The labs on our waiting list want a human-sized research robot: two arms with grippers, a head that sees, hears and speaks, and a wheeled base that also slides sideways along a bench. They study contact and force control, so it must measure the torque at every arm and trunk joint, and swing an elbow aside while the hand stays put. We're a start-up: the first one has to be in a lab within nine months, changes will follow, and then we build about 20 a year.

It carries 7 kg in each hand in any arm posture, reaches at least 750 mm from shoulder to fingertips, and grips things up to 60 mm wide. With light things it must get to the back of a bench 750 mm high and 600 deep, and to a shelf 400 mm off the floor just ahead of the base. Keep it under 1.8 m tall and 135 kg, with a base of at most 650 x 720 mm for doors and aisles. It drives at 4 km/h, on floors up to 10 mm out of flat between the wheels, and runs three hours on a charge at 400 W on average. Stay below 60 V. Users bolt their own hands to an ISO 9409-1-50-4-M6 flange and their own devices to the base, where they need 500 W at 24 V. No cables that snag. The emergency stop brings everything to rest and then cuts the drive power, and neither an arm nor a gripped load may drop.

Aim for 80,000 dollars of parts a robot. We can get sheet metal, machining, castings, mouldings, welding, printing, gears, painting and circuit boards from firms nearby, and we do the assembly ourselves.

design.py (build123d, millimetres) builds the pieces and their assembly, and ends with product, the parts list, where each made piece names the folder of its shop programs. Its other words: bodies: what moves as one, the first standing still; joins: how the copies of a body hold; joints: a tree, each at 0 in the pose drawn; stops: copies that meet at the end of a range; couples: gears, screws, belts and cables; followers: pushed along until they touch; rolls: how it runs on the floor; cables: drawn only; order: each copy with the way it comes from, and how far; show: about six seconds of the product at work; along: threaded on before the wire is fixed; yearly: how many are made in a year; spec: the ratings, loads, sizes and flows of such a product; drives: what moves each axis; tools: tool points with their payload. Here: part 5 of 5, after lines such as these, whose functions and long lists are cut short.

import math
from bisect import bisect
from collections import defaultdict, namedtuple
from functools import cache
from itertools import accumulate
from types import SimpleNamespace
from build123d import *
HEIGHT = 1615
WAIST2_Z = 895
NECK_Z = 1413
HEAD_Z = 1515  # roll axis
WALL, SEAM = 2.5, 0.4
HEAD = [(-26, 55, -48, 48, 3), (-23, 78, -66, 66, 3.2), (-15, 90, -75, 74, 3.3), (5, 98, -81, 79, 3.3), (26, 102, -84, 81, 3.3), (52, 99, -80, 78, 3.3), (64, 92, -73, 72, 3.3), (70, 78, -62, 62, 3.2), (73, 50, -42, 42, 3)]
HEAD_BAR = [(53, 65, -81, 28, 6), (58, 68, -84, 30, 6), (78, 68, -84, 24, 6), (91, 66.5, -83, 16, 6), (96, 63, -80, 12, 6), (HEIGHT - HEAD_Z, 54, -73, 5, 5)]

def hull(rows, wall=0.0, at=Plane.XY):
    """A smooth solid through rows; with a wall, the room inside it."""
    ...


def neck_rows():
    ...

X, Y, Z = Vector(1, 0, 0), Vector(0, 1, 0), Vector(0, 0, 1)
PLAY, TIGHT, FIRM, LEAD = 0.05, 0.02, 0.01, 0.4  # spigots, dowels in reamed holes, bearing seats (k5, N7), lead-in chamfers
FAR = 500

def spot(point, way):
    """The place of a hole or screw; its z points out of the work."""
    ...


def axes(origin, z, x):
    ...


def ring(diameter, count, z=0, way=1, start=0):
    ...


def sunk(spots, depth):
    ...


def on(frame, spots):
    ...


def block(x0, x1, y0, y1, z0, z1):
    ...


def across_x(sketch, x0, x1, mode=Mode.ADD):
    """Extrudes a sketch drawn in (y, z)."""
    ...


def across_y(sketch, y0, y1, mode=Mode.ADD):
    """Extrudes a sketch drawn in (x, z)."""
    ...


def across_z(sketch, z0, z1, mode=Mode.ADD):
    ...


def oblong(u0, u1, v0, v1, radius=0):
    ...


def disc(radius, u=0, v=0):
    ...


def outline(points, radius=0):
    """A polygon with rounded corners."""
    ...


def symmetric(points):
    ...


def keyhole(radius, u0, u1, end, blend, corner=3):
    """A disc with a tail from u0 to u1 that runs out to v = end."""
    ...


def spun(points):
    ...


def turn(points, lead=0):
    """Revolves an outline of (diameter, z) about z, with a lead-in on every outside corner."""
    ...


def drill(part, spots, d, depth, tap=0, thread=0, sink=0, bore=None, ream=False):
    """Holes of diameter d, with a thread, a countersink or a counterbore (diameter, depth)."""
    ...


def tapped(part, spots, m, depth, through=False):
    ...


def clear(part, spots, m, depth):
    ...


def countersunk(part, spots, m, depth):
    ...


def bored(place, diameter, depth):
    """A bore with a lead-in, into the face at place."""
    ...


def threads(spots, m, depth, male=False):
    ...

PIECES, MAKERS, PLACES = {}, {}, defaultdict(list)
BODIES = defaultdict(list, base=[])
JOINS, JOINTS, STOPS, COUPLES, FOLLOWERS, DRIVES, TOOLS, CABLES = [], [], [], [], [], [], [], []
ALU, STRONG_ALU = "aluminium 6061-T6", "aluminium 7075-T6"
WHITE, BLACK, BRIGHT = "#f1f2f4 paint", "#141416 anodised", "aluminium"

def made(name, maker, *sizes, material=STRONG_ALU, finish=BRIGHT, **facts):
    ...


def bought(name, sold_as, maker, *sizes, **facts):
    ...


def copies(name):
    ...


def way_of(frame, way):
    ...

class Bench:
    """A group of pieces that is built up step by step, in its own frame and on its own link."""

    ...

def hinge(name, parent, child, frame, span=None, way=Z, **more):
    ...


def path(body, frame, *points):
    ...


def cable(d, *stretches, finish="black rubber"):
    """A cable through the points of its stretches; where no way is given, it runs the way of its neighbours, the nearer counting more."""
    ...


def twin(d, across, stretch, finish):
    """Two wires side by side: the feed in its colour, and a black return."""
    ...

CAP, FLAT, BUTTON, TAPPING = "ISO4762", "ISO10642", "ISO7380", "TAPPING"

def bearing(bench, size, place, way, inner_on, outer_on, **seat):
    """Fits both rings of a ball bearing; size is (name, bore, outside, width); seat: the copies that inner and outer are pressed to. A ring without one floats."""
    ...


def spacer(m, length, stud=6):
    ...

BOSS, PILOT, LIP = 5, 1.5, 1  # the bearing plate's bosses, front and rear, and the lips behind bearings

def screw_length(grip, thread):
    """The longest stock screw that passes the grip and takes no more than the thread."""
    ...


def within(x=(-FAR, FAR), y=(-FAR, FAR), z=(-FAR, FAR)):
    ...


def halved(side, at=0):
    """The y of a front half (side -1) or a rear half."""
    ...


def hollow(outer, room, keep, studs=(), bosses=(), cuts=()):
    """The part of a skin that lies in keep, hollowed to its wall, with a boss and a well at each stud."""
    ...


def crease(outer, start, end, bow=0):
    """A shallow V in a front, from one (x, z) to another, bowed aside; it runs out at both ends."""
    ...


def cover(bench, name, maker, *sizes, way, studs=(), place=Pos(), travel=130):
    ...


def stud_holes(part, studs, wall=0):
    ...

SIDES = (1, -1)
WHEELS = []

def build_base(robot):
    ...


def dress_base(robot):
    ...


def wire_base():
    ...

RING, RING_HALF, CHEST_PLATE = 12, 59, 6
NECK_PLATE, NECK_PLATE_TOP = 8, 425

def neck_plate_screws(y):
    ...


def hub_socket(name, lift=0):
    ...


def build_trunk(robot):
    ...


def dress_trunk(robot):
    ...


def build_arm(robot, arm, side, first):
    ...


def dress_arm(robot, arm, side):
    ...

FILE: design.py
# ---------------------------------------------------------------- neck and head, about the neck's pitch axis; what the covers hide
ACTUATOR, ACTUATOR_LENGTH, ACTUATOR_BORE, ACTUATOR_PROUD, ACTUATOR_CIRCLES, ACTUATOR_PILOT = 50, 42, 10, 3, (28, 42), 16
NECK_DRUM_R, NECK_BAND, NECK_STEM = 32, 21, 20
NECK_CREASE = ((35, 40), (17, 68), -4)  # where the cheeks meet the flare under the head
NECK_BASE = NECK_PLATE_TOP + WAIST2_Z - NECK_Z
ROLL_Z = HEAD_Z - NECK_Z
NECK_YAW = axes((0, 0, NECK_BASE + ACTUATOR_LENGTH), -Z, X)
NECK_PITCH = axes((-27, 0, 0), X, Y)
NECK_ROLL = axes((0, -ACTUATOR_LENGTH / 2, ROLL_Z), Y, X)
NECK_CHEEK, NECK_CHEEK_R, NECK_IDLER, NECK_BEARING = 6, 22, 22, ("6804", 20, 32, 7)
YOKE_FOOT, YOKE_POST, YOKE_UPRIGHT, NECK_COVER_TOP = (35, 43), (-28, -21, 69), 6, 73
CAMERA_PLATE, HEAD_SPLIT, HEAD_SPACER = 6, -10, 20
CAMERA_Y = NECK_ROLL.position.Y - CAMERA_PLATE
LENS_Z, LENS_X, LENSES, CAMERA_BODY = 22, 41, {"fisheye": 33, "stereo": 28}, 30
DEPTH_Z, DEPTH_CAMERA, DEPTH_FRONT, DEPTH_LENSES, DEPTH_WINDOW = 75, (108, 36), -84.5, ((-29, 24), (2, 16)), 42
HEAD_OPENING, HEAD_STUD = (66, 48), (62, 30)
SPEAKER_Z, MICROPHONE_AT = 52, (52, 58)


def actuator_screws(output, z):
    """Into the output at z = 0, or into the case's rear."""
    return ring(ACTUATOR_CIRCLES[not output], 4, z, -1 if output else 1, 45)


def make_actuator_case():
    with BuildPart() as case:
        turn([(36.1, ACTUATOR_PROUD), (ACTUATOR, ACTUATOR_PROUD), (ACTUATOR, ACTUATOR_LENGTH), (ACTUATOR_BORE, ACTUATOR_LENGTH), (ACTUATOR_BORE, 36), (ACTUATOR_BORE + 3.1, 36), (ACTUATOR_BORE + 3.1, 12), (36.1, 12)], LEAD)
        tapped(case, actuator_screws(False, ACTUATOR_LENGTH), 3, 7)
    return case.part


def make_actuator_output():
    with BuildPart() as output:
        turn([(ACTUATOR_PILOT, 0), (36, 0), (36, 11.95), (ACTUATOR_BORE + 3, 11.95), (ACTUATOR_BORE + 3, 35.9), (ACTUATOR_BORE, 35.9), (ACTUATOR_BORE, 2), (ACTUATOR_PILOT, 2)], LEAD)
        tapped(output, actuator_screws(True, 0), 3, 7)
    return output.part


def actuator_pilot(frame):
    radius = (ACTUATOR_PILOT - PLAY) / 2
    add(frame * spun([(0, 0), (radius, 0), (radius, 1.5 - LEAD), (radius - LEAD, 1.5), (0, 1.5)]))


def neck_actuator(bench, name, frame, output, span, speed, way, web):
    """Puts an actuator against its web, and screws it on from behind."""
    sold_as = "hollow-shaft actuator 50 mm, 48 V, strain wave 100:1, 5 N m, with brake, absolute encoder and drive"
    work = bench.at(frame)
    pair = [work.lay(bought("Neck actuator", sold_as, make_actuator_case, grams=250, material=ALU, finish=BLACK, threads=threads(actuator_screws(False, ACTUATOR_LENGTH), 3, 7))),
            work.lay(bought("Neck actuator output", sold_as, make_actuator_output, grams=80, material="steel C45", finish="steel", threads=threads(actuator_screws(True, 0), 3, 7)), body=output)]
    work.step(pair, -Z if name != "neck 3" else way_of(frame.inverse(), X))
    work.screws(FLAT, 3, screw_length(web, 6.5), actuator_screws(False, ACTUATOR_LENGTH + web))
    hinge(name, bench.body, output, frame, span, way_of(frame.inverse(), way))
    DRIVES.append({"joint": name, "by": pair, "rated": 5, "peak": 8.4, "speed": speed, "brake": True})


def make_neck_plate():
    top = NECK_PLATE_TOP
    with BuildPart() as plate:
        across_z(oblong(-28, 28, -RING_HALF, RING_HALF, 2), top - NECK_PLATE, top)
        drill(plate, [Pos(0, 0, top)], 14, NECK_PLATE)
        countersunk(plate, on(Pos(0, 0, NECK_Z - WAIST2_Z) * NECK_YAW, actuator_screws(False, ACTUATOR_LENGTH + NECK_PLATE)), 3, NECK_PLATE)
        tapped(plate, neck_plate_screws(RING_HALF), 4, 9.5)
    return plate.part


def drum_foot_screws():
    return on(NECK_YAW, actuator_screws(True, -6))


def make_neck_drum():
    foot, wall = NECK_YAW.position.Z, NECK_PITCH.position.X + ACTUATOR_LENGTH
    reach = NECK_DRUM_R - foot - 6
    stub, end = (NECK_BEARING[1] + FIRM) / 2, NECK_IDLER + NECK_BEARING[3]
    with BuildPart() as drum:
        across_x(keyhole(NECK_DRUM_R, -NECK_STEM, NECK_STEM, foot, 4.2, 0), -NECK_BAND, NECK_BAND)
        across_x(disc(stub + 1.5), NECK_BAND, NECK_IDLER)
        add(Rot(0, 90, 0) * spun([(0, NECK_IDLER), (stub, NECK_IDLER), (stub, end - LEAD), (stub - LEAD, end), (0, end)]))
        actuator_pilot(NECK_YAW)
        across_x(disc(ACTUATOR / 2 + PLAY), -NECK_BAND, wall, Mode.SUBTRACT)
        across_x(oblong(-4.5, 4.5, -36, 4.5, 4.4), -NECK_BAND, wall + 4.5, Mode.SUBTRACT)
        countersunk(drum, on(NECK_PITCH, actuator_screws(False, NECK_BAND - NECK_PITCH.position.X)), 3, NECK_BAND - wall)
        drill(drum, [NECK_YAW * Pos(0, 0, 1.5)], 8, 21)
        drill(drum, sunk(drum_foot_screws(), -reach), 6.6, reach, bore=(6.6, reach))  # for the screws and their key
        clear(drum, on(NECK_YAW, ring(ACTUATOR_CIRCLES[0], 4, 0, 1, 45)), 3, 6)
    return drum.part


def neck_cheek_faces(side):
    face = NECK_PITCH.position.X
    return (face, face - NECK_CHEEK) if side < 0 else (NECK_IDLER, NECK_IDLER + NECK_BEARING[3] + LIP)


def yoke_screws(side, face):
    return [spot((neck_cheek_faces(side)[face], y, sum(YOKE_FOOT) / 2), X * side) for y in (-9, 9)]


def neck_studs(hand):
    return [spot((hand * 7, YOKE_POST[0], 64), -Y), spot((hand * 7, ACTUATOR_LENGTH / 2 + YOKE_UPRIGHT, 55), Y)]


def make_neck_cheek(side):
    inner, outer = neck_cheek_faces(side)
    with BuildPart() as cheek:
        across_x(keyhole(NECK_CHEEK_R, -15, 15, YOKE_FOOT[1] + 1, 8.5), *sorted((inner, outer)))
        if side < 0:
            actuator_pilot(NECK_PITCH)
            drill(cheek, [spot((outer, 0, 0), -X)], ACTUATOR_BORE, NECK_CHEEK + 1.5)
            countersunk(cheek, on(NECK_PITCH, actuator_screws(True, -NECK_CHEEK)), 3, NECK_CHEEK)
        else:
            bored(spot((inner, 0, 0), -X), NECK_BEARING[2] - FIRM, NECK_BEARING[3])
            across_x(disc(NECK_BEARING[2] / 2 - 1.5), inner, outer, Mode.SUBTRACT)
        countersunk(cheek, yoke_screws(side, 1), 4, abs(outer - inner))
    return cheek.part


def make_neck_yoke():
    (low, high), (front, back, top), wall = YOKE_FOOT, YOKE_POST, ACTUATOR_LENGTH / 2
    rear = wall + YOKE_UPRIGHT
    with BuildSketch() as side:
        Polygon((front, low), (rear, low), (rear, ROLL_Z + 21), (wall, ROLL_Z + 21), (wall, high), (back, high), (back, top), (front, top), align=None)
        fillet([v for v in side.vertices() if abs(v.Y - high) < 1e-6], 6.5)
    with BuildPart() as yoke:
        across_x(side.sketch, NECK_PITCH.position.X, NECK_IDLER)
        countersunk(yoke, on(NECK_ROLL, actuator_screws(False, ACTUATOR_LENGTH + YOKE_UPRIGHT)), 3, YOKE_UPRIGHT)
        drill(yoke, [spot((0, rear, ROLL_Z), Y)], 12, YOKE_UPRIGHT)
        tapped(yoke, yoke_screws(-1, 0) + yoke_screws(1, 0), 4, 9.5)
        stud_holes(yoke, [neck_studs(hand)[0] for hand in SIDES], back - front)
        stud_holes(yoke, [neck_studs(hand)[1] for hand in SIDES], YOKE_UPRIGHT)
    return yoke.part


@cache
def neck_hull(wall):
    slot = NECK_BAND + 1 + 0.8 * wall
    return hull(neck_rows(), wall) - block(-slot, slot, -FAR, FAR, -FAR, YOKE_FOOT[0] + 2 + wall)


def make_neck_cover(hand):
    with BuildPart() as half:
        hollow(neck_hull(0), neck_hull(WALL), within(x=(SEAM / 2, FAR), z=(-FAR, NECK_COVER_TOP)), neck_studs(1))
        add(crease(hull(neck_rows()), *NECK_CREASE), mode=Mode.SUBTRACT)
        across_x(disc(NECK_DRUM_R - 5) + oblong(YOKE_POST[0] - 0.5, ACTUATOR_LENGTH / 2 + YOKE_UPRIGHT + 0.5, 0, YOKE_FOOT[1]), 0, 28, Mode.SUBTRACT)
        if hand < 0:
            mirror(about=Plane.YZ, mode=Mode.REPLACE)
    return half.part


# The head's pieces are drawn about its roll axis.
def camera_places():
    return [("stereo", -LENS_X), ("fisheye", 0), ("stereo", LENS_X)]


def camera_screws(x, y):
    return [spot((x + d, y, LENS_Z + 8), Y) for d in (-10, 10)]


def depth_screws(y):
    return [spot((x, y, DEPTH_Z), Y) for x in (-25, 25)]


def head_studs(side):
    x, z = HEAD_STUD
    return [spot((k * x, CAMERA_Y + CAMERA_PLATE / 2, z), X * k) if side < 0 else spot((k * 48, CAMERA_Y + CAMERA_PLATE + HEAD_SPACER, 42), Y) for k in SIDES]


def make_camera_plate():
    face, back, (x, _) = Pos(0, 0, -ROLL_Z) * NECK_ROLL, CAMERA_Y + CAMERA_PLATE, HEAD_STUD
    with BuildPart() as plate:
        across_y(outline(symmetric([(12, -19), (x, 12), (x, 62), (38, DEPTH_Z + 10)]), 6), CAMERA_Y, back)
        actuator_pilot(face)
        drill(plate, [spot((0, CAMERA_Y, 0), -Y)], ACTUATOR_BORE, CAMERA_PLATE + 1.5)
        countersunk(plate, on(face, actuator_screws(True, -CAMERA_PLATE)), 3, CAMERA_PLATE)
        clear(plate, [s for _, x in camera_places() for s in camera_screws(x, back)], 3, CAMERA_PLATE)
        clear(plate, depth_screws(back), 4, CAMERA_PLATE)
        stud_holes(plate, sunk(head_studs(1), HEAD_SPACER), CAMERA_PLATE)
        stud_holes(plate, head_studs(-1))
    return plate.part


def lens_front(kind):
    return HEAD[4][2] + (0 if kind == "fisheye" else 2)


def make_camera(kind):
    """Along z, from its back; the body stands clear of the roll axis, where the cables come through."""
    d, length, half = LENSES[kind], CAMERA_Y - lens_front(kind), CAMERA_BODY / 2
    with BuildPart() as camera:
        across_z(oblong(-half, half, -half, half, 3), 0, 26)
        turn([(0, 26), (d - 8, 26), (d - 8, length - 14), (d, length - 14), (d, length), (d - 4, length), (d - 9, length - 3), (0, length - 3)], LEAD)
        tapped(camera, [spot((x, 8, 0), -Z) for x in (-10, 10)], 3, 7)
    return camera.part


def make_lens(d, rise):
    with BuildPart() as lens:
        with BuildSketch(Plane.XZ):
            with BuildLine():
                Polyline((0, rise + 0.5), (0, 0), (d / 2, 0), (d / 2, 0.5))
                RadiusArc((0, rise + 0.5), (d / 2, 0.5), (d * d / 4 + rise * rise) / (2 * rise))
            make_face()
        revolve(axis=Axis.Z)
    return lens.part


def make_depth_camera():
    length = CAMERA_Y - DEPTH_FRONT
    with BuildPart() as camera:
        with BuildSketch():
            SlotOverall(*DEPTH_CAMERA)
        extrude(amount=length)
        chamfer(camera.edges().group_by(Axis.Z)[-1], 1)
        for x, d in DEPTH_LENSES:
            across_z(disc(d / 2 + 1, x), length - 2.5, length, Mode.SUBTRACT)
        across_z(oblong(DEPTH_WINDOW - 6, DEPTH_WINDOW + 6, -3, 3, 1), length - 0.6, length, Mode.SUBTRACT)
        tapped(camera, [spot((x, 0, 0), -Z) for x in (-25, 25)], 4, 8)
    return camera.part


def make_sounder(d, height):
    with BuildPart() as sounder:
        turn([(0, 0), (0.6 * d, 0), (0.6 * d, 0.5 * height), (d, 0.8 * height), (d, height), (0.85 * d, height), (0.3 * d, 0.7 * height), (0, 0.7 * height)])
    return sounder.part


@cache
def head_hull(wall):
    return hull(HEAD, wall) + hull(HEAD_BAR, wall)


def make_head_shell(side):
    (x, y), (width, height) = HEAD_OPENING, DEPTH_CAMERA
    with BuildPart() as half:
        hollow(head_hull(0), head_hull(WALL), within(y=halved(side, HEAD_SPLIT)), head_studs(side))
        across_z(oblong(-x, x, -y, y, 22), -FAR, -15, Mode.SUBTRACT)
        if side < 0:
            for kind, x in camera_places():
                across_y(disc(LENSES[kind] / 2 + 0.4, x, LENS_Z), -FAR, -60, Mode.SUBTRACT)
            across_y(oblong(-width / 2 - 0.4, width / 2 + 0.4, DEPTH_Z - height / 2 - 0.4, DEPTH_Z + height / 2 + 0.4, height / 2 + 0.3), -FAR, -40, Mode.SUBTRACT)
        else:
            for z in range(SPEAKER_Z - 24, SPEAKER_Z, 6):
                across_y(oblong(-20, 20, z, z + 2.4, 1.1), 50, FAR, Mode.SUBTRACT)  # the speaker's grille
    return half.part


def neck_drive(high):
    plate = Bench("neck plate", "chest", high)
    plate.fit(made("Neck plate", make_neck_plate, material=ALU))
    neck_actuator(plate, "neck 1", Pos(0, 0, NECK_Z) * NECK_YAW, "neck", (-90, 90), 270, Z, NECK_PLATE)
    return plate


def build_head(robot):
    low, high = Pos(0, 0, NECK_Z), Pos(0, 0, HEAD_Z)
    neck = robot.at(low, "neck")
    drum = neck.fit(made("Neck drum", make_neck_drum, finish=BLACK))
    neck.screws(CAP, 3, 12, drum_foot_screws(), 100)
    neck_actuator(neck, "neck 2", low * NECK_PITCH, "neck yoke", (-30, 90), 270, X, NECK_BAND - NECK_PITCH.position.X - ACTUATOR_LENGTH)
    rings = bearing(neck, NECK_BEARING, spot((NECK_IDLER, 0, 0), X), X, "neck", "neck yoke", inner=drum)
    fork = robot.at(low, "neck yoke")
    fork.fit(made("Neck driven cheek", make_neck_cheek, -1), -X)
    fork.screws(FLAT, 3, 12, on(NECK_PITCH, actuator_screws(True, -NECK_CHEEK)))

    yoke = Bench("head frame", fork.body, low)
    yoke.fit(made("Neck yoke", make_neck_yoke))
    neck_actuator(yoke, "neck 3", low * NECK_ROLL, "head", (-30, 30), 150, Y, YOKE_UPRIGHT)
    head = yoke.at(high, "head")
    plate = head.fit(made("Camera plate", make_camera_plate, material=ALU, finish=BLACK), -Y)
    head.screws(FLAT, 3, 12, on(Pos(0, 0, -ROLL_Z) * NECK_ROLL, actuator_screws(True, -CAMERA_PLATE)))
    back, plastic = CAMERA_Y + CAMERA_PLATE, {"material": "PC-ABS", "finish": "black plastic"}

    def camera(name, sold_as, maker, sizes, x, z, lenses, **facts):
        work = head.at(high * axes((x, CAMERA_Y, z), -Y, X))
        unit = [work.lay(bought(name, sold_as, maker, *sizes, **facts, **plastic))]
        unit += [work.lay(bought(f"{name} lens {d:g}", sold_as, make_lens, d, rise, material="glass", finish="#161a2b plastic"), Pos(u, 0, height)) for u, d, rise, height in lenses]
        work.step(unit, Z)

    for kind, x in camera_places():
        sold_as = {"fisheye": "USB camera with fisheye lens, 5 V 1.5 W", "stereo": "USB camera with wide-angle lens, 5 V 1.5 W"}[kind]
        lens = (0, LENSES[kind] - 10, 3 if kind == "fisheye" else 1.5, CAMERA_Y - lens_front(kind) - 3)
        camera(f"{kind.title()} camera", sold_as, make_camera, [kind], x, LENS_Z, [lens], grams=60, threads=threads([spot((u, 8, 0), -Z) for u in (-10, 10)], 3, 7))
        head.screws(CAP, 3, 12, camera_screws(x, back), 70)
    camera("Depth camera", "time-of-flight depth and colour camera, USB, 5 V 6 W", make_depth_camera, [], 0, DEPTH_Z, [(x, d - 2, 1.5, CAMERA_Y - DEPTH_FRONT - 2.5) for x, d in DEPTH_LENSES], grams=300, threads=threads([spot((u, 0, 0), -Z) for u in (-25, 25)], 4, 8))
    head.screws(CAP, 4, 12, depth_screws(back))
    head.fit(bought("Speaker", "USB speaker 32 mm with amplifier, 5 V 2 W", make_sounder, 32, 14, **plastic), Y, spot((0, back, SPEAKER_Z), Y), glue=plate)
    for k in SIDES:
        head.fit(bought("Microphone", "electret microphone 10 mm", make_sounder, 10, 6, **plastic), Y, spot((k * MICROPHONE_AT[0], back, MICROPHONE_AT[1]), Y), glue=plate)
    head.fit_all(spacer(3, HEAD_SPACER), sunk(head_studs(1), HEAD_SPACER))
    fork.take(yoke, X)
    fork.screws(FLAT, 4, 14, yoke_screws(-1, 1))
    fork.fit(made("Neck support cheek", make_neck_cheek, 1), X, travel=60, press=rings.outer)
    fork.screws(FLAT, 4, 16, yoke_screws(1, 1))

    (x, y, z), outside, rear = hub_socket("neck"), neck_cheek_faces(-1)[1] - 3, ACTUATOR_LENGTH / 2 + YOKE_UPRIGHT
    cable(4, path("chest", Pos(0, 0, WAIST2_Z), (x, y, z), (x, y, z + 18), (x, 60, z + 27), (x, 30, 372), (0, 4, 402), (0, 0, NECK_PLATE_TOP)), path("neck", low, (0, 0, -60), (0, 0, -44), (3, 0, -34), (12, 0, -31), (16.7, 0, -27.5), (17.3, 0, -21), (17.3, 0, -14), (17.3, 0, -7), (16.3, 0, -2.5), (12, 0, 0), (0, 0, 0)),
          path(fork.body, low, (-24, 0, 0), (outside + 4, 0, 0.5), (outside + 0.6, 0, 4), (outside, 0, 10), (outside, 0, 36), (outside, 1, 46), (outside + 4, 6, 54), (-32, 21, 63), (-30, rear + 4, 73), (-20, rear + 7, 85), (-6, rear + 8, ROLL_Z - 3), (0, rear, ROLL_Z), (0, 10, ROLL_Z)), path("head", high, (0, -15, 0), (0, CAMERA_Y - 3, 0), (0, CAMERA_Y - 12, LENS_Z - CAMERA_BODY / 2)))
    for body, frame in (("chest", NECK_YAW), ("neck", NECK_PITCH), (fork.body, NECK_ROLL)):  # supply and bus branch off to a socket at the rear of each actuator's bore
        cable(2, path(body, low * frame, (0, 0, ACTUATOR_LENGTH + 3), (1, 2, ACTUATOR_LENGTH), (2, ACTUATOR_BORE / 2 - 0.5, ACTUATOR_LENGTH - 3)), finish="red plastic")
    hub = (0, CAMERA_Y - 6, 1)
    for k in SIDES:
        cable(2, path("head", high, hub, (k * 18, CAMERA_Y - 8, 2), (k * 34, CAMERA_Y - 10, LENS_Z - CAMERA_BODY / 2)))
        twin(0.8, Y, path("head", high, (k * (LENS_X + CAMERA_BODY / 2), CAMERA_Y - 8, 30), (k * 65, CAMERA_Y - 3, 42), (k * 65, back + 1, 52), (k * (MICROPHONE_AT[0] + 3), back + 2, MICROPHONE_AT[1])), "grey plastic")
    cable(3, path("head", high, hub, (16, CAMERA_Y - 14, 3), (20.5, CAMERA_Y - 14, 16), (20.5, CAMERA_Y - 14, DEPTH_Z - DEPTH_CAMERA[1] / 2)))
    cable(1.5, path("head", high, (DEPTH_CAMERA[0] / 2, CAMERA_Y - 6, DEPTH_Z), (57, CAMERA_Y - 1, DEPTH_Z), (54, back + 4, DEPTH_Z - 1), (38, back + 7, DEPTH_Z - 8), (9, back + 4, SPEAKER_Z)), finish="grey plastic")


def dress_head(robot):
    for hand, name in zip(SIDES, ("left", "right")):
        cover(robot.at(Pos(0, 0, NECK_Z), "neck yoke"), f"Neck cover {name}", make_neck_cover, hand, way=X * hand, studs=neck_studs(hand), travel=80)
    for side, name in zip((-1, 1), ("front", "rear")):
        cover(robot.at(Pos(0, 0, HEAD_Z), "head"), f"Head shell {name}", make_head_shell, side, way=Y * side, studs=head_studs(side))


# ---------------------------------------------------------------- the robot
ARMS = (("left", 1), ("right", -1))
robot = Bench("robot", "base")
build_base(robot)
wire_base()
for (arm, side), first_joint in zip(ARMS, build_trunk(robot)):
    build_arm(robot, arm, side, first_joint)
build_head(robot)
for arm, side in ARMS:
    dress_arm(robot, arm, side)
dress_head(robot)
dress_trunk(robot)
dress_base(robot)


def both_arms(**angles):
    mirrored = ("a3", "a5")
    return {f"{arm} {'gripper' if key == 'grip' else 'arm ' + key[1]}": angle * (side if key in mirrored else 1) for arm, side in ARMS for key, angle in angles.items()}


if __name__ == "__main__":
    assembly = Compound(children=[
        *copies("Floor plate"),  # Floor plate
        *copies("Side frame left"),  # Side frame left
        *copies("Countersunk screw M6x20"),  # Countersunk screw M6x20
        *copies("Side frame right"),  # Side frame right
        *copies("Rocker beam"),  # Rocker beam
        *copies("Pivot bush"),  # Pivot bush
        *copies("Rocker end"),  # Rocker end
        *copies("Wheel gearmotor"),  # Wheel gearmotor
        *copies("Wheel gearmotor shaft"),  # Wheel gearmotor shaft
        *copies("Cap screw M5x20"),  # Cap screw M5x20
        *copies("Dowel 16x50"),  # Dowel 16x50
        *copies("Pivot block"),  # Pivot block
        *copies("Countersunk screw M6x25"),  # Countersunk screw M6x25
        *copies("Plunger block"),  # Plunger block
        *copies("Gas plunger"),  # Gas plunger
        *copies("Gas plunger rod"),  # Gas plunger rod
        *copies("Lock nut M24x1.5"),  # Lock nut M24x1.5
        *copies("Mecanum wheel left"),  # Mecanum wheel left
        *copies("Wheel washer"),  # Wheel washer
        *copies("Cap screw M5x16"),  # Cap screw M5x16
        *copies("Mecanum wheel right"),  # Mecanum wheel right
        *copies("Battery strap"),  # Battery strap
        *copies("Strap foam"),  # Strap foam
        *copies("Cap screw M5x10"),  # Cap screw M5x10
        *copies("Fan"),  # Fan
        *copies("Cap screw M4x20"),  # Cap screw M4x20
        *copies("Tray"),  # Tray
        *copies("Grommet"),  # Grommet
        *copies("Control computer"),  # Control computer
        *copies("Cap screw M4x6"),  # Cap screw M4x6
        *copies("Graphics computer"),  # Graphics computer
        *copies("Outlet converter"),  # Outlet converter
        *copies("Logic converter"),  # Logic converter
        *copies("Shunt regulator"),  # Shunt regulator
        *copies("Contactor"),  # Contactor
        *copies("Main fuse"),  # Main fuse
        *copies("Return bar"),  # Return bar
        *copies("Charge guard"),  # Charge guard
        *copies("Precharge unit"),  # Precharge unit
        *copies("Safety relay"),  # Safety relay
        *copies("Spacer M3x10"),  # Spacer M3x10
        *copies("Power board"),  # Power board
        *copies("Cap screw M3x6"),  # Cap screw M3x6
        *copies("Cap screw M5x12"),  # Cap screw M5x12
        *copies("Cross beam"),  # Cross beam
        *copies("Cap screw M6x25"),  # Cap screw M6x25
        *copies("Deck"),  # Deck
        *copies("Cable liner 16x18x10"),  # Cable liner 16x18x10
        *copies("Skirt stay front"),  # Skirt stay front
        *copies("Cap screw M4x10"),  # Cap screw M4x10
        *copies("Skirt pad"),  # Skirt pad
        *copies("Skirt stay rear"),  # Skirt stay rear
        *copies("Skirt stay low"),  # Skirt stay low
        *copies("Charge socket"),  # Charge socket
        *copies("Panel nut"),  # Panel nut
        *copies("User outlet"),  # User outlet
        *copies("Reset button"),  # Reset button
        *copies("Release button"),  # Release button
        *copies("Main switch"),  # Main switch
        *copies("Switch handle"),  # Switch handle
        *copies("Countersunk screw M4x16"),  # Countersunk screw M4x16
        *copies("Battery"),  # Battery
        *copies("Battery plug"),  # Battery plug
        *copies("Spacer M5x12"),  # Spacer M5x12
        *copies("Waist link"),  # Waist link
        *copies("Waist drum"),  # Waist drum
        *copies("Rotor shaft 40"),  # Rotor shaft 40
        *copies("Rotor 40"),  # Rotor 40
        *copies("Bearing 6805 inner ring"),  # Bearing 6805 inner ring
        *copies("Bearing 6805 outer ring"),  # Bearing 6805 outer ring
        *copies("Motor housing 40"),  # Motor housing 40
        *copies("Cable liner 5.3x6x8"),  # Cable liner 5.3x6x8
        *copies("Cable liner 15.3x16x8"),  # Cable liner 15.3x16x8
        *copies("Stator 40"),  # Stator 40
        *copies("Wave spring 40"),  # Wave spring 40
        *copies("Bearing plate 40"),  # Bearing plate 40
        *copies("Shaft seal 40"),  # Shaft seal 40
        *copies("Wave generator 40"),  # Wave generator 40
        *copies("Circular spline 40"),  # Circular spline 40
        *copies("Crossed-roller outer ring 40"),  # Crossed-roller outer ring 40
        *copies("Crossed-roller inner ring 40"),  # Crossed-roller inner ring 40
        *copies("Flexspline 40"),  # Flexspline 40
        *copies("Cap screw M3x35"),  # Cap screw M3x35
        *copies("Torque flexure 40"),  # Torque flexure 40
        *copies("Cap screw M8x20"),  # Cap screw M8x20
        *copies("Gauge bridge 40"),  # Gauge bridge 40
        *copies("Dowel 3x8"),  # Dowel 3x8
        *copies("Central tube 40"),  # Central tube 40
        *copies("Cable liner 17.4x18x120"),  # Cable liner 17.4x18x120
        *copies("Brake magnet 40"),  # Brake magnet 40
        *copies("Brake armature 40"),  # Brake armature 40
        *copies("Bearing 6704 inner ring"),  # Bearing 6704 inner ring
        *copies("Bearing 6704 outer ring"),  # Bearing 6704 outer ring
        *copies("Spacer M3x17"),  # Spacer M3x17
        *copies("Motor encoder ring 40"),  # Motor encoder ring 40
        *copies("Link encoder ring 40"),  # Link encoder ring 40
        *copies("Driver board 82"),  # Driver board 82
        *copies("Encoder read head"),  # Encoder read head
        *copies("Wire guard"),  # Wire guard
        *copies("Countersunk screw M3x14"),  # Countersunk screw M3x14
        *copies("Cap screw M5x60"),  # Cap screw M5x60
        *copies("Bearing 90x106 inner ring"),  # Bearing 90x106 inner ring
        *copies("Bearing 90x106 outer ring"),  # Bearing 90x106 outer ring
        *copies("Waist driven cheek"),  # Waist driven cheek
        *copies("Cap screw M8x16"),  # Cap screw M8x16
        *copies("Pedestal foot"),  # Pedestal foot
        *copies("Dowel 8x16"),  # Dowel 8x16
        *copies("Cap screw M8x30"),  # Cap screw M8x30
        *copies("Countersunk screw M8x20"),  # Countersunk screw M8x20
        *copies("Waist support cheek"),  # Waist support cheek
        *copies("Rotor shaft 32"),  # Rotor shaft 32
        *copies("Rotor 32"),  # Rotor 32
        *copies("Motor housing 32"),  # Motor housing 32
        *copies("Stator 32"),  # Stator 32
        *copies("Wave spring 32"),  # Wave spring 32
        *copies("Bearing plate 32"),  # Bearing plate 32
        *copies("Shaft seal 32"),  # Shaft seal 32
        *copies("Wave generator 32"),  # Wave generator 32
        *copies("Circular spline 32"),  # Circular spline 32
        *copies("Crossed-roller outer ring 32"),  # Crossed-roller outer ring 32
        *copies("Crossed-roller inner ring 32"),  # Crossed-roller inner ring 32
        *copies("Flexspline 32"),  # Flexspline 32
        *copies("Cap screw M3x30"),  # Cap screw M3x30
        *copies("Torque flexure 32"),  # Torque flexure 32
        *copies("Gauge bridge 32"),  # Gauge bridge 32
        *copies("Central tube 32"),  # Central tube 32
        *copies("Cable liner 17.4x18x108"),  # Cable liner 17.4x18x108
        *copies("Brake magnet 32"),  # Brake magnet 32
        *copies("Brake armature 32"),  # Brake armature 32
        *copies("Motor encoder ring 32"),  # Motor encoder ring 32
        *copies("Link encoder ring 32"),  # Link encoder ring 32
        *copies("Rotor shaft 25"),  # Rotor shaft 25
        *copies("Rotor 25"),  # Rotor 25
        *copies("Bearing 6804 inner ring"),  # Bearing 6804 inner ring
        *copies("Bearing 6804 outer ring"),  # Bearing 6804 outer ring
        *copies("Motor housing 25"),  # Motor housing 25
        *copies("Cable liner 4.3x5x8"),  # Cable liner 4.3x5x8
        *copies("Cable liner 6.3x7x2"),  # Cable liner 6.3x7x2
        *copies("Stator 25"),  # Stator 25
        *copies("Wave spring 25"),  # Wave spring 25
        *copies("Bearing plate 25"),  # Bearing plate 25
        *copies("Shaft seal 25"),  # Shaft seal 25
        *copies("Wave generator 25"),  # Wave generator 25
        *copies("Circular spline 25"),  # Circular spline 25
        *copies("Crossed-roller outer ring 25"),  # Crossed-roller outer ring 25
        *copies("Crossed-roller inner ring 25"),  # Crossed-roller inner ring 25
        *copies("Flexspline 25"),  # Flexspline 25
        *copies("Cap screw M2.5x25"),  # Cap screw M2.5x25
        *copies("Torque flexure 25"),  # Torque flexure 25
        *copies("Cap screw M6x16"),  # Cap screw M6x16
        *copies("Gauge bridge 25"),  # Gauge bridge 25
        *copies("Central tube 25"),  # Central tube 25
        *copies("Cable liner 12.4x13x99.5"),  # Cable liner 12.4x13x99.5
        *copies("Brake magnet 25"),  # Brake magnet 25
        *copies("Brake armature 25"),  # Brake armature 25
        *copies("Bearing 6702 inner ring"),  # Bearing 6702 inner ring
        *copies("Bearing 6702 outer ring"),  # Bearing 6702 outer ring
        *copies("Spacer M3x15"),  # Spacer M3x15
        *copies("Motor encoder ring 25"),  # Motor encoder ring 25
        *copies("Link encoder ring 25"),  # Link encoder ring 25
        *copies("Driver board 64"),  # Driver board 64
        *copies("Yaw ring"),  # Yaw ring
        *copies("Dowel 5x12"),  # Dowel 5x12
        *copies("Cap screw M4x60"),  # Cap screw M4x60
        *copies("Joint ring"),  # Joint ring
        *copies("Cap screw M3x55"),  # Cap screw M3x55
        *copies("Waist foot"),  # Waist foot
        *copies("Countersunk screw M5x25"),  # Countersunk screw M5x25
        *copies("Neck plate"),  # Neck plate
        *copies("Neck actuator"),  # Neck actuator
        *copies("Neck actuator output"),  # Neck actuator output
        *copies("Chest plate rear"),  # Chest plate rear
        *copies("Chest plate front"),  # Chest plate front
        *copies("Cap screw M4x14"),  # Cap screw M4x14
        *copies("Spacer M3x6"),  # Spacer M3x6
        *copies("Hub board"),  # Hub board
        *copies("Shoulder carrier"),  # Shoulder carrier
        *copies("Countersunk screw M5x16"),  # Countersunk screw M5x16
        *copies("Bearing 70x85 inner ring"),  # Bearing 70x85 inner ring
        *copies("Bearing 70x85 outer ring"),  # Bearing 70x85 outer ring
        *copies("Cone cover front left"),  # Cone cover front left
        *copies("Cone cover rear left"),  # Cone cover rear left
        *copies("Tapping screw 2.9x25"),  # Tapping screw 2.9x25
        *copies("Fork plate front"),  # Fork plate front
        *copies("Upper arm tube"),  # Upper arm tube
        *copies("Rotor shaft 20"),  # Rotor shaft 20
        *copies("Rotor 20"),  # Rotor 20
        *copies("Bearing 6803 inner ring"),  # Bearing 6803 inner ring
        *copies("Bearing 6803 outer ring"),  # Bearing 6803 outer ring
        *copies("Motor housing 20"),  # Motor housing 20
        *copies("Cable liner 3.3x4x6"),  # Cable liner 3.3x4x6
        *copies("Cable liner 5.3x6x3"),  # Cable liner 5.3x6x3
        *copies("Stator 20"),  # Stator 20
        *copies("Wave spring 20"),  # Wave spring 20
        *copies("Bearing plate 20"),  # Bearing plate 20
        *copies("Shaft seal 20"),  # Shaft seal 20
        *copies("Wave generator 20"),  # Wave generator 20
        *copies("Circular spline 20"),  # Circular spline 20
        *copies("Crossed-roller outer ring 20"),  # Crossed-roller outer ring 20
        *copies("Crossed-roller inner ring 20"),  # Crossed-roller inner ring 20
        *copies("Flexspline 20"),  # Flexspline 20
        *copies("Cap screw M2x20"),  # Cap screw M2x20
        *copies("Torque flexure 20"),  # Torque flexure 20
        *copies("Gauge bridge 20"),  # Gauge bridge 20
        *copies("Central tube 20"),  # Central tube 20
        *copies("Cable liner 9.4x10x90.5"),  # Cable liner 9.4x10x90.5
        *copies("Brake magnet 20"),  # Brake magnet 20
        *copies("Brake armature 20"),  # Brake armature 20
        *copies("Bearing 6701 inner ring"),  # Bearing 6701 inner ring
        *copies("Bearing 6701 outer ring"),  # Bearing 6701 outer ring
        *copies("Spacer M2.5x13"),  # Spacer M2.5x13
        *copies("Motor encoder ring 20"),  # Motor encoder ring 20
        *copies("Link encoder ring 20"),  # Link encoder ring 20
        *copies("Driver board 48"),  # Driver board 48
        *copies("Cap screw M2.5x6"),  # Cap screw M2.5x6
        *copies("Cap screw M3x50"),  # Cap screw M3x50
        *copies("Fork foot"),  # Fork foot
        *copies("Dowel 6x12"),  # Dowel 6x12
        *copies("Countersunk screw M4x20"),  # Countersunk screw M4x20
        *copies("Elbow drum"),  # Elbow drum
        *copies("Bearing 55x68 inner ring"),  # Bearing 55x68 inner ring
        *copies("Bearing 55x68 outer ring"),  # Bearing 55x68 outer ring
        *copies("Elbow driven cheek"),  # Elbow driven cheek
        *copies("Countersunk screw M4x14"),  # Countersunk screw M4x14
        *copies("Forearm tube"),  # Forearm tube
        *copies("Rotor shaft 17"),  # Rotor shaft 17
        *copies("Rotor 17"),  # Rotor 17
        *copies("Bearing 6802 inner ring"),  # Bearing 6802 inner ring
        *copies("Bearing 6802 outer ring"),  # Bearing 6802 outer ring
        *copies("Motor housing 17"),  # Motor housing 17
        *copies("Stator 17"),  # Stator 17
        *copies("Wave spring 17"),  # Wave spring 17
        *copies("Bearing plate 17"),  # Bearing plate 17
        *copies("Shaft seal 17"),  # Shaft seal 17
        *copies("Wave generator 17"),  # Wave generator 17
        *copies("Circular spline 17"),  # Circular spline 17
        *copies("Crossed-roller outer ring 17"),  # Crossed-roller outer ring 17
        *copies("Crossed-roller inner ring 17"),  # Crossed-roller inner ring 17
        *copies("Flexspline 17"),  # Flexspline 17
        *copies("Torque flexure 17"),  # Torque flexure 17
        *copies("Gauge bridge 17"),  # Gauge bridge 17
        *copies("Central tube 17"),  # Central tube 17
        *copies("Cable liner 7.4x8x71.5"),  # Cable liner 7.4x8x71.5
        *copies("Brake magnet 17"),  # Brake magnet 17
        *copies("Brake armature 17"),  # Brake armature 17
        *copies("Bearing 6700 inner ring"),  # Bearing 6700 inner ring
        *copies("Bearing 6700 outer ring"),  # Bearing 6700 outer ring
        *copies("Motor encoder ring 17"),  # Motor encoder ring 17
        *copies("Link encoder ring 17"),  # Link encoder ring 17
        *copies("Cap screw M3x40"),  # Cap screw M3x40
        *copies("Wrist carrier"),  # Wrist carrier
        *copies("Pulley flange"),  # Pulley flange
        *copies("Countersunk screw M3x10"),  # Countersunk screw M3x10
        *copies("Dowel 4x10"),  # Dowel 4x10
        *copies("Cross plate"),  # Cross plate
        *copies("Cap screw M3x45"),  # Cap screw M3x45
        *copies("Wrist cup"),  # Wrist cup
        *copies("Tool socket"),  # Tool socket
        *copies("Socket nut"),  # Socket nut
        *copies("Button screw M3x6"),  # Button screw M3x6
        *copies("Hand bracket"),  # Hand bracket
        *copies("Button screw M3x12"),  # Button screw M3x12
        *copies("Tool flange"),  # Tool flange
        *copies("Button screw M4x12"),  # Button screw M4x12
        *copies("Coupling"),  # Coupling
        *copies("Dowel 6x10"),  # Dowel 6x10
        *copies("Cap screw M6x12"),  # Cap screw M6x12
        *copies("Palm"),  # Palm
        *copies("Cable liner 7x8x5"),  # Cable liner 7x8x5
        *copies("Spacer M2.5x6"),  # Spacer M2.5x6
        *copies("Sole"),  # Sole
        *copies("Gripper gearmotor"),  # Gripper gearmotor
        *copies("Gripper gearmotor shaft"),  # Gripper gearmotor shaft
        *copies("Pinion"),  # Pinion
        *copies("Set screw M3x4"),  # Set screw M3x4
        *copies("Rail"),  # Rail
        *copies("Cap screw M3x8"),  # Cap screw M3x8
        *copies("Carriage"),  # Carriage
        *copies("Dowel 3x10"),  # Dowel 3x10
        *copies("Rack"),  # Rack
        *copies("Jaw"),  # Jaw
        *copies("Countersunk screw M3x12"),  # Countersunk screw M3x12
        *copies("Finger"),  # Finger
        *copies("Finger pad"),  # Finger pad
        *copies("Countersunk screw M4x10"),  # Countersunk screw M4x10
        *copies("Wrist cheek rear"),  # Wrist cheek rear
        *copies("Dowel sleeve"),  # Dowel sleeve
        *copies("Wrist cheek front"),  # Wrist cheek front
        *copies("Cap screw M5x55"),  # Cap screw M5x55
        *copies("Wrist hub"),  # Wrist hub
        *copies("Cable liner 6x7x10"),  # Cable liner 6x7x10
        *copies("Wrist encoder ring"),  # Wrist encoder ring
        *copies("Wrist read head"),  # Wrist read head
        *copies("Cap screw M2x6"),  # Cap screw M2x6
        *copies("Cable clip"),  # Cable clip
        *copies("Belt"),  # Belt
        *copies("Driven pulley"),  # Driven pulley
        *copies("Drive pulley"),  # Drive pulley
        *copies("Set screw M4x16"),  # Set screw M4x16
        *copies("Countersunk screw M5x12"),  # Countersunk screw M5x12
        *copies("Elbow support cheek"),  # Elbow support cheek
        *copies("Fork plate rear"),  # Fork plate rear
        *copies("Cone cover front right"),  # Cone cover front right
        *copies("Cone cover rear right"),  # Cone cover rear right
        *copies("Neck drum"),  # Neck drum
        *copies("Cap screw M3x12"),  # Cap screw M3x12
        *copies("Neck driven cheek"),  # Neck driven cheek
        *copies("Neck yoke"),  # Neck yoke
        *copies("Camera plate"),  # Camera plate
        *copies("Stereo camera"),  # Stereo camera
        *copies("Stereo camera lens 18"),  # Stereo camera lens 18
        *copies("Fisheye camera"),  # Fisheye camera
        *copies("Fisheye camera lens 23"),  # Fisheye camera lens 23
        *copies("Depth camera"),  # Depth camera
        *copies("Depth camera lens 22"),  # Depth camera lens 22
        *copies("Depth camera lens 14"),  # Depth camera lens 14
        *copies("Cap screw M4x12"),  # Cap screw M4x12
        *copies("Speaker"),  # Speaker
        *copies("Microphone"),  # Microphone
        *copies("Spacer M3x20"),  # Spacer M3x20
        *copies("Neck support cheek"),  # Neck support cheek
        *copies("Shoulder cover front left"),  # Shoulder cover front left
        *copies("Button screw M3x8"),  # Button screw M3x8
        *copies("Upper arm cover front"),  # Upper arm cover front
        *copies("Forearm cover front"),  # Forearm cover front
        *copies("Wrist cover front"),  # Wrist cover front
        *copies("Hand cover front"),  # Hand cover front
        *copies("Shoulder cover rear left"),  # Shoulder cover rear left
        *copies("Upper arm cover rear"),  # Upper arm cover rear
        *copies("Forearm cover rear"),  # Forearm cover rear
        *copies("Wrist cover rear"),  # Wrist cover rear
        *copies("Hand cover rear"),  # Hand cover rear
        *copies("Elbow cap driven"),  # Elbow cap driven
        *copies("Elbow cap support"),  # Elbow cap support
        *copies("Tapping screw 2.9x13"),  # Tapping screw 2.9x13
        *copies("Wrist hood"),  # Wrist hood
        *copies("Shoulder cover front right"),  # Shoulder cover front right
        *copies("Shoulder cover rear right"),  # Shoulder cover rear right
        *copies("Neck cover left"),  # Neck cover left
        *copies("Neck cover right"),  # Neck cover right
        *copies("Head shell front"),  # Head shell front
        *copies("Head shell rear"),  # Head shell rear

        *copies("Waist cap driven"),  # Waist cap driven
        *copies("Waist cap support"),  # Waist cap support
        *copies("Pedestal cover"),  # Pedestal cover
        *copies("Waist cover front"),  # Waist cover front
        *copies("Chest cover front"),  # Chest cover front
        *copies("Waist cover rear"),  # Waist cover rear
        *copies("Chest cover rear"),  # Chest cover rear
        *copies("Stop button"),  # Stop button
        *copies("Skirt front"),  # Skirt front
        *copies("Button screw M4x10"),  # Button screw M4x10
        *copies("Skirt rear"),  # Skirt rear
    ])
product = {
    "name": "Torobo",
    "yearly": 20,
    "pieces": PIECES,
    "bodies": dict(BODIES),
    "joins": JOINS,
    "joints": JOINTS,
    "stops": STOPS,
    "couples": COUPLES,
    "followers": FOLLOWERS,
    # With the payload at full reach the shoulders need 95 N m and axis 3 needs 54, a little over their motors' rating and well under their peak; for longer holds their brakes close.
    "drives": DRIVES,
    "tools": TOOLS,
    # Upright, it tips forward at 21 degrees (0.39 g) when empty and at 12 (0.22 g) with 7 kg on each level forearm; with both loads at full reach at 6, or at 11 (0.19 g) with the waist leant back by 10.
    # Waist 1 lies midway between the axles, so its torque sensor reads the tipping moment. The robot would tip at 250 N m empty and at 280 loaded: the controller holds waist 1 to 190, and the safety relay stops it at 210.
    #   So a deep bow is made with the two pitch joints against each other. Waist 1 alone bows 32 degrees empty or 24 loaded with hanging arms, and 18 empty or not at all loaded with the arms held out.
    # Sideways, the plungers hold the rear axle level up to 83 N m; with the front axle, the base bears 0.33 g when empty, and 219 N m against the 187 of both loads at full reach to one side.
    #   The zero-moment point may thus lie 200 to a side near the front axle, 160 in the middle and 60 at the rear axle. The controller keeps it within that, and lets the base drive only in poses that stand a stop at 0.17 g.
    #   Before the base drives, the controller draws the loads in until the rear axle carries over 407 N even during a stop at 0.1 g.
    #   Before both loaded arms stretch out, it turns the chest to face ahead, and leans the waist back until the robot stands 10 degrees of tilt.
    "rolls": {"along": [0, -1, 0], "wheels": WHEELS},
    # Rails
    #   51.2 V, 60 A: battery and its plug - main fuse - main switch. All returns meet at the return bar.
    #     The charging socket joins between fuse and switch, through a 20 A fuse and an ideal diode: its contacts are never live, the battery charges with the robot off, and the open switch leaves every rail dead.
    #     While the lead is in, its pilot contact tells the safety relay to keep the contactors open.
    #   Drives, 51.2 V, 50 A: two contactors in series, the second bridged by the precharge unit - power board. It feeds each wheel drive (10 A fuse), the waist (20 A, 1.5 mm2), the chest (25 A, 2.5 mm2) and the shunt regulator.
    #     The 26 drives idle on this rail at about 20 W. The precharge resistor passes 70 W at 90 % of the supply, so the rail is up in under 0.1 s; into a short, the unit lets go after 0.5 s.
    #     The hub board shares the chest's feed between the arms (15 A each) and the neck (3 A). The controller holds the waist to 900 W, each arm to 700 W, its axes 3 to 7 to 450 W, and both arms to 1200 W.
    #   Logic, 24 V, 12 A: logic converter, ahead of the contactors - graphics computer, and power board (7 A fuse) - control computer, safety relay, both fans, and the hub board: its logic, the ports, the tool sockets and 5 V for the head.
    #   Outlet, 24 V, 25 A: outlet converter - socket in the deck.
    # Buses: real-time Ethernet from the control computer to the hub board, which drives three CAN FD lines (left arm, right arm, neck); the computer drives two more (waist, wheels).
    # Trunk: loose PTFE wires, which twist side by side in each joint's central tube. They are threaded with their contacts crimped on, and these latch into the plug's housing afterwards.
    #   Waist, nine wires of 1.8 to 2.7: the waist's pair and bus plug into each driver board; the chest's pair, a cable with 24 V and the stop loop, both Ethernet links and the head's USB link run past them, under a guard, to the hub board and the cameras.
    #   Neck, 4 across: pair and bus to the three actuators (red branches), 5 V and USB to the head, where the USB leads meet in a moulded hub that isn't drawn
    #   Each cable is tied to its link on both sides of a joint, and sleeved where it lies still in a link's slot; ties and sleeves aren't drawn
    # Each joint's driver board makes its own 12 V and 3.3 V from the drive rail, and runs its motor and thermistor (orange lead), brake (red lead), gauge bridge (grey lead) and the read head of both encoders (on the board).
    #   A gripper's driver board runs its gearmotor (orange lead), brake (red lead) and encoder (grey lead). A wheel's motor, brake and encoder hang on the drive in its case.
    # Stop: the button's two channels - hub board - trunk - power board - safety relay. Its instant contact makes the controller ramp every axis to rest, the base at 0.1 g; 1.5 s later its delayed contacts drop both contactors,
    #   and every brake closes, the grippers' too. If the supply fails, the wheels' parking brakes slow the base at 0.17 g at most.
    #   The relay listens to the waist's and the wheels' lines, and stops the robot in the same way if the tipping moment passes its limit. The controller stops it if axis 6 and its pulley differ by a degree.
    #   Only the reset button brings the rail back, and only if both mirror contacts have closed: first contactor, precharge, second contactor (yellow leads).
    # Release: while the release button is held, the power board puts 24 V on the dead drive rail. That wakes the drivers, which open the brake that is chosen at the controller, but their gate supply stays off below 36 V.
    "cables": CABLES,
    "order": robot.steps,
    "show": [
        {"move": {"roll": 300, "neck 1": 30, **both_arms(a1=-15, a2=20, a4=80)}, "seconds": 1.2},
        {"move": {"waist 1": -25, "waist 2": 50, "neck 1": 0, "neck 2": 25, **both_arms(a1=50, a2=12, a3=-15, a4=50, a5=20, a6=-20, a7=20)}, "seconds": 1.3},
        {"move": both_arms(grip=200), "seconds": 0.5},
        {"move": {"waist 1": 0, "waist 2": 0, "waist 3": 50, "neck 1": 25, "neck 2": 10, "neck 3": 15, **both_arms(a1=30, a2=25, a3=10, a4=100, a5=-70, a6=25, a7=-20)}, "seconds": 1.5},
        {"move": both_arms(grip=0), "seconds": 0.4},
        {"move": {"roll": 0, "waist 3": 0, "neck 1": 0, "neck 2": 0, "neck 3": 0, **both_arms(a1=0, a2=0, a3=0, a4=0, a5=0, a6=0, a7=0)}, "seconds": 1.4},
    ],
    "spec": {"grams": 120000, "size": [590, None, HEIGHT], "volts": 51.2, "watts": 400, "run_hours": 3, "mates": [["Tool flange-1", "PCD 50"], ["Tool flange-2", "PCD 50"]]},
}
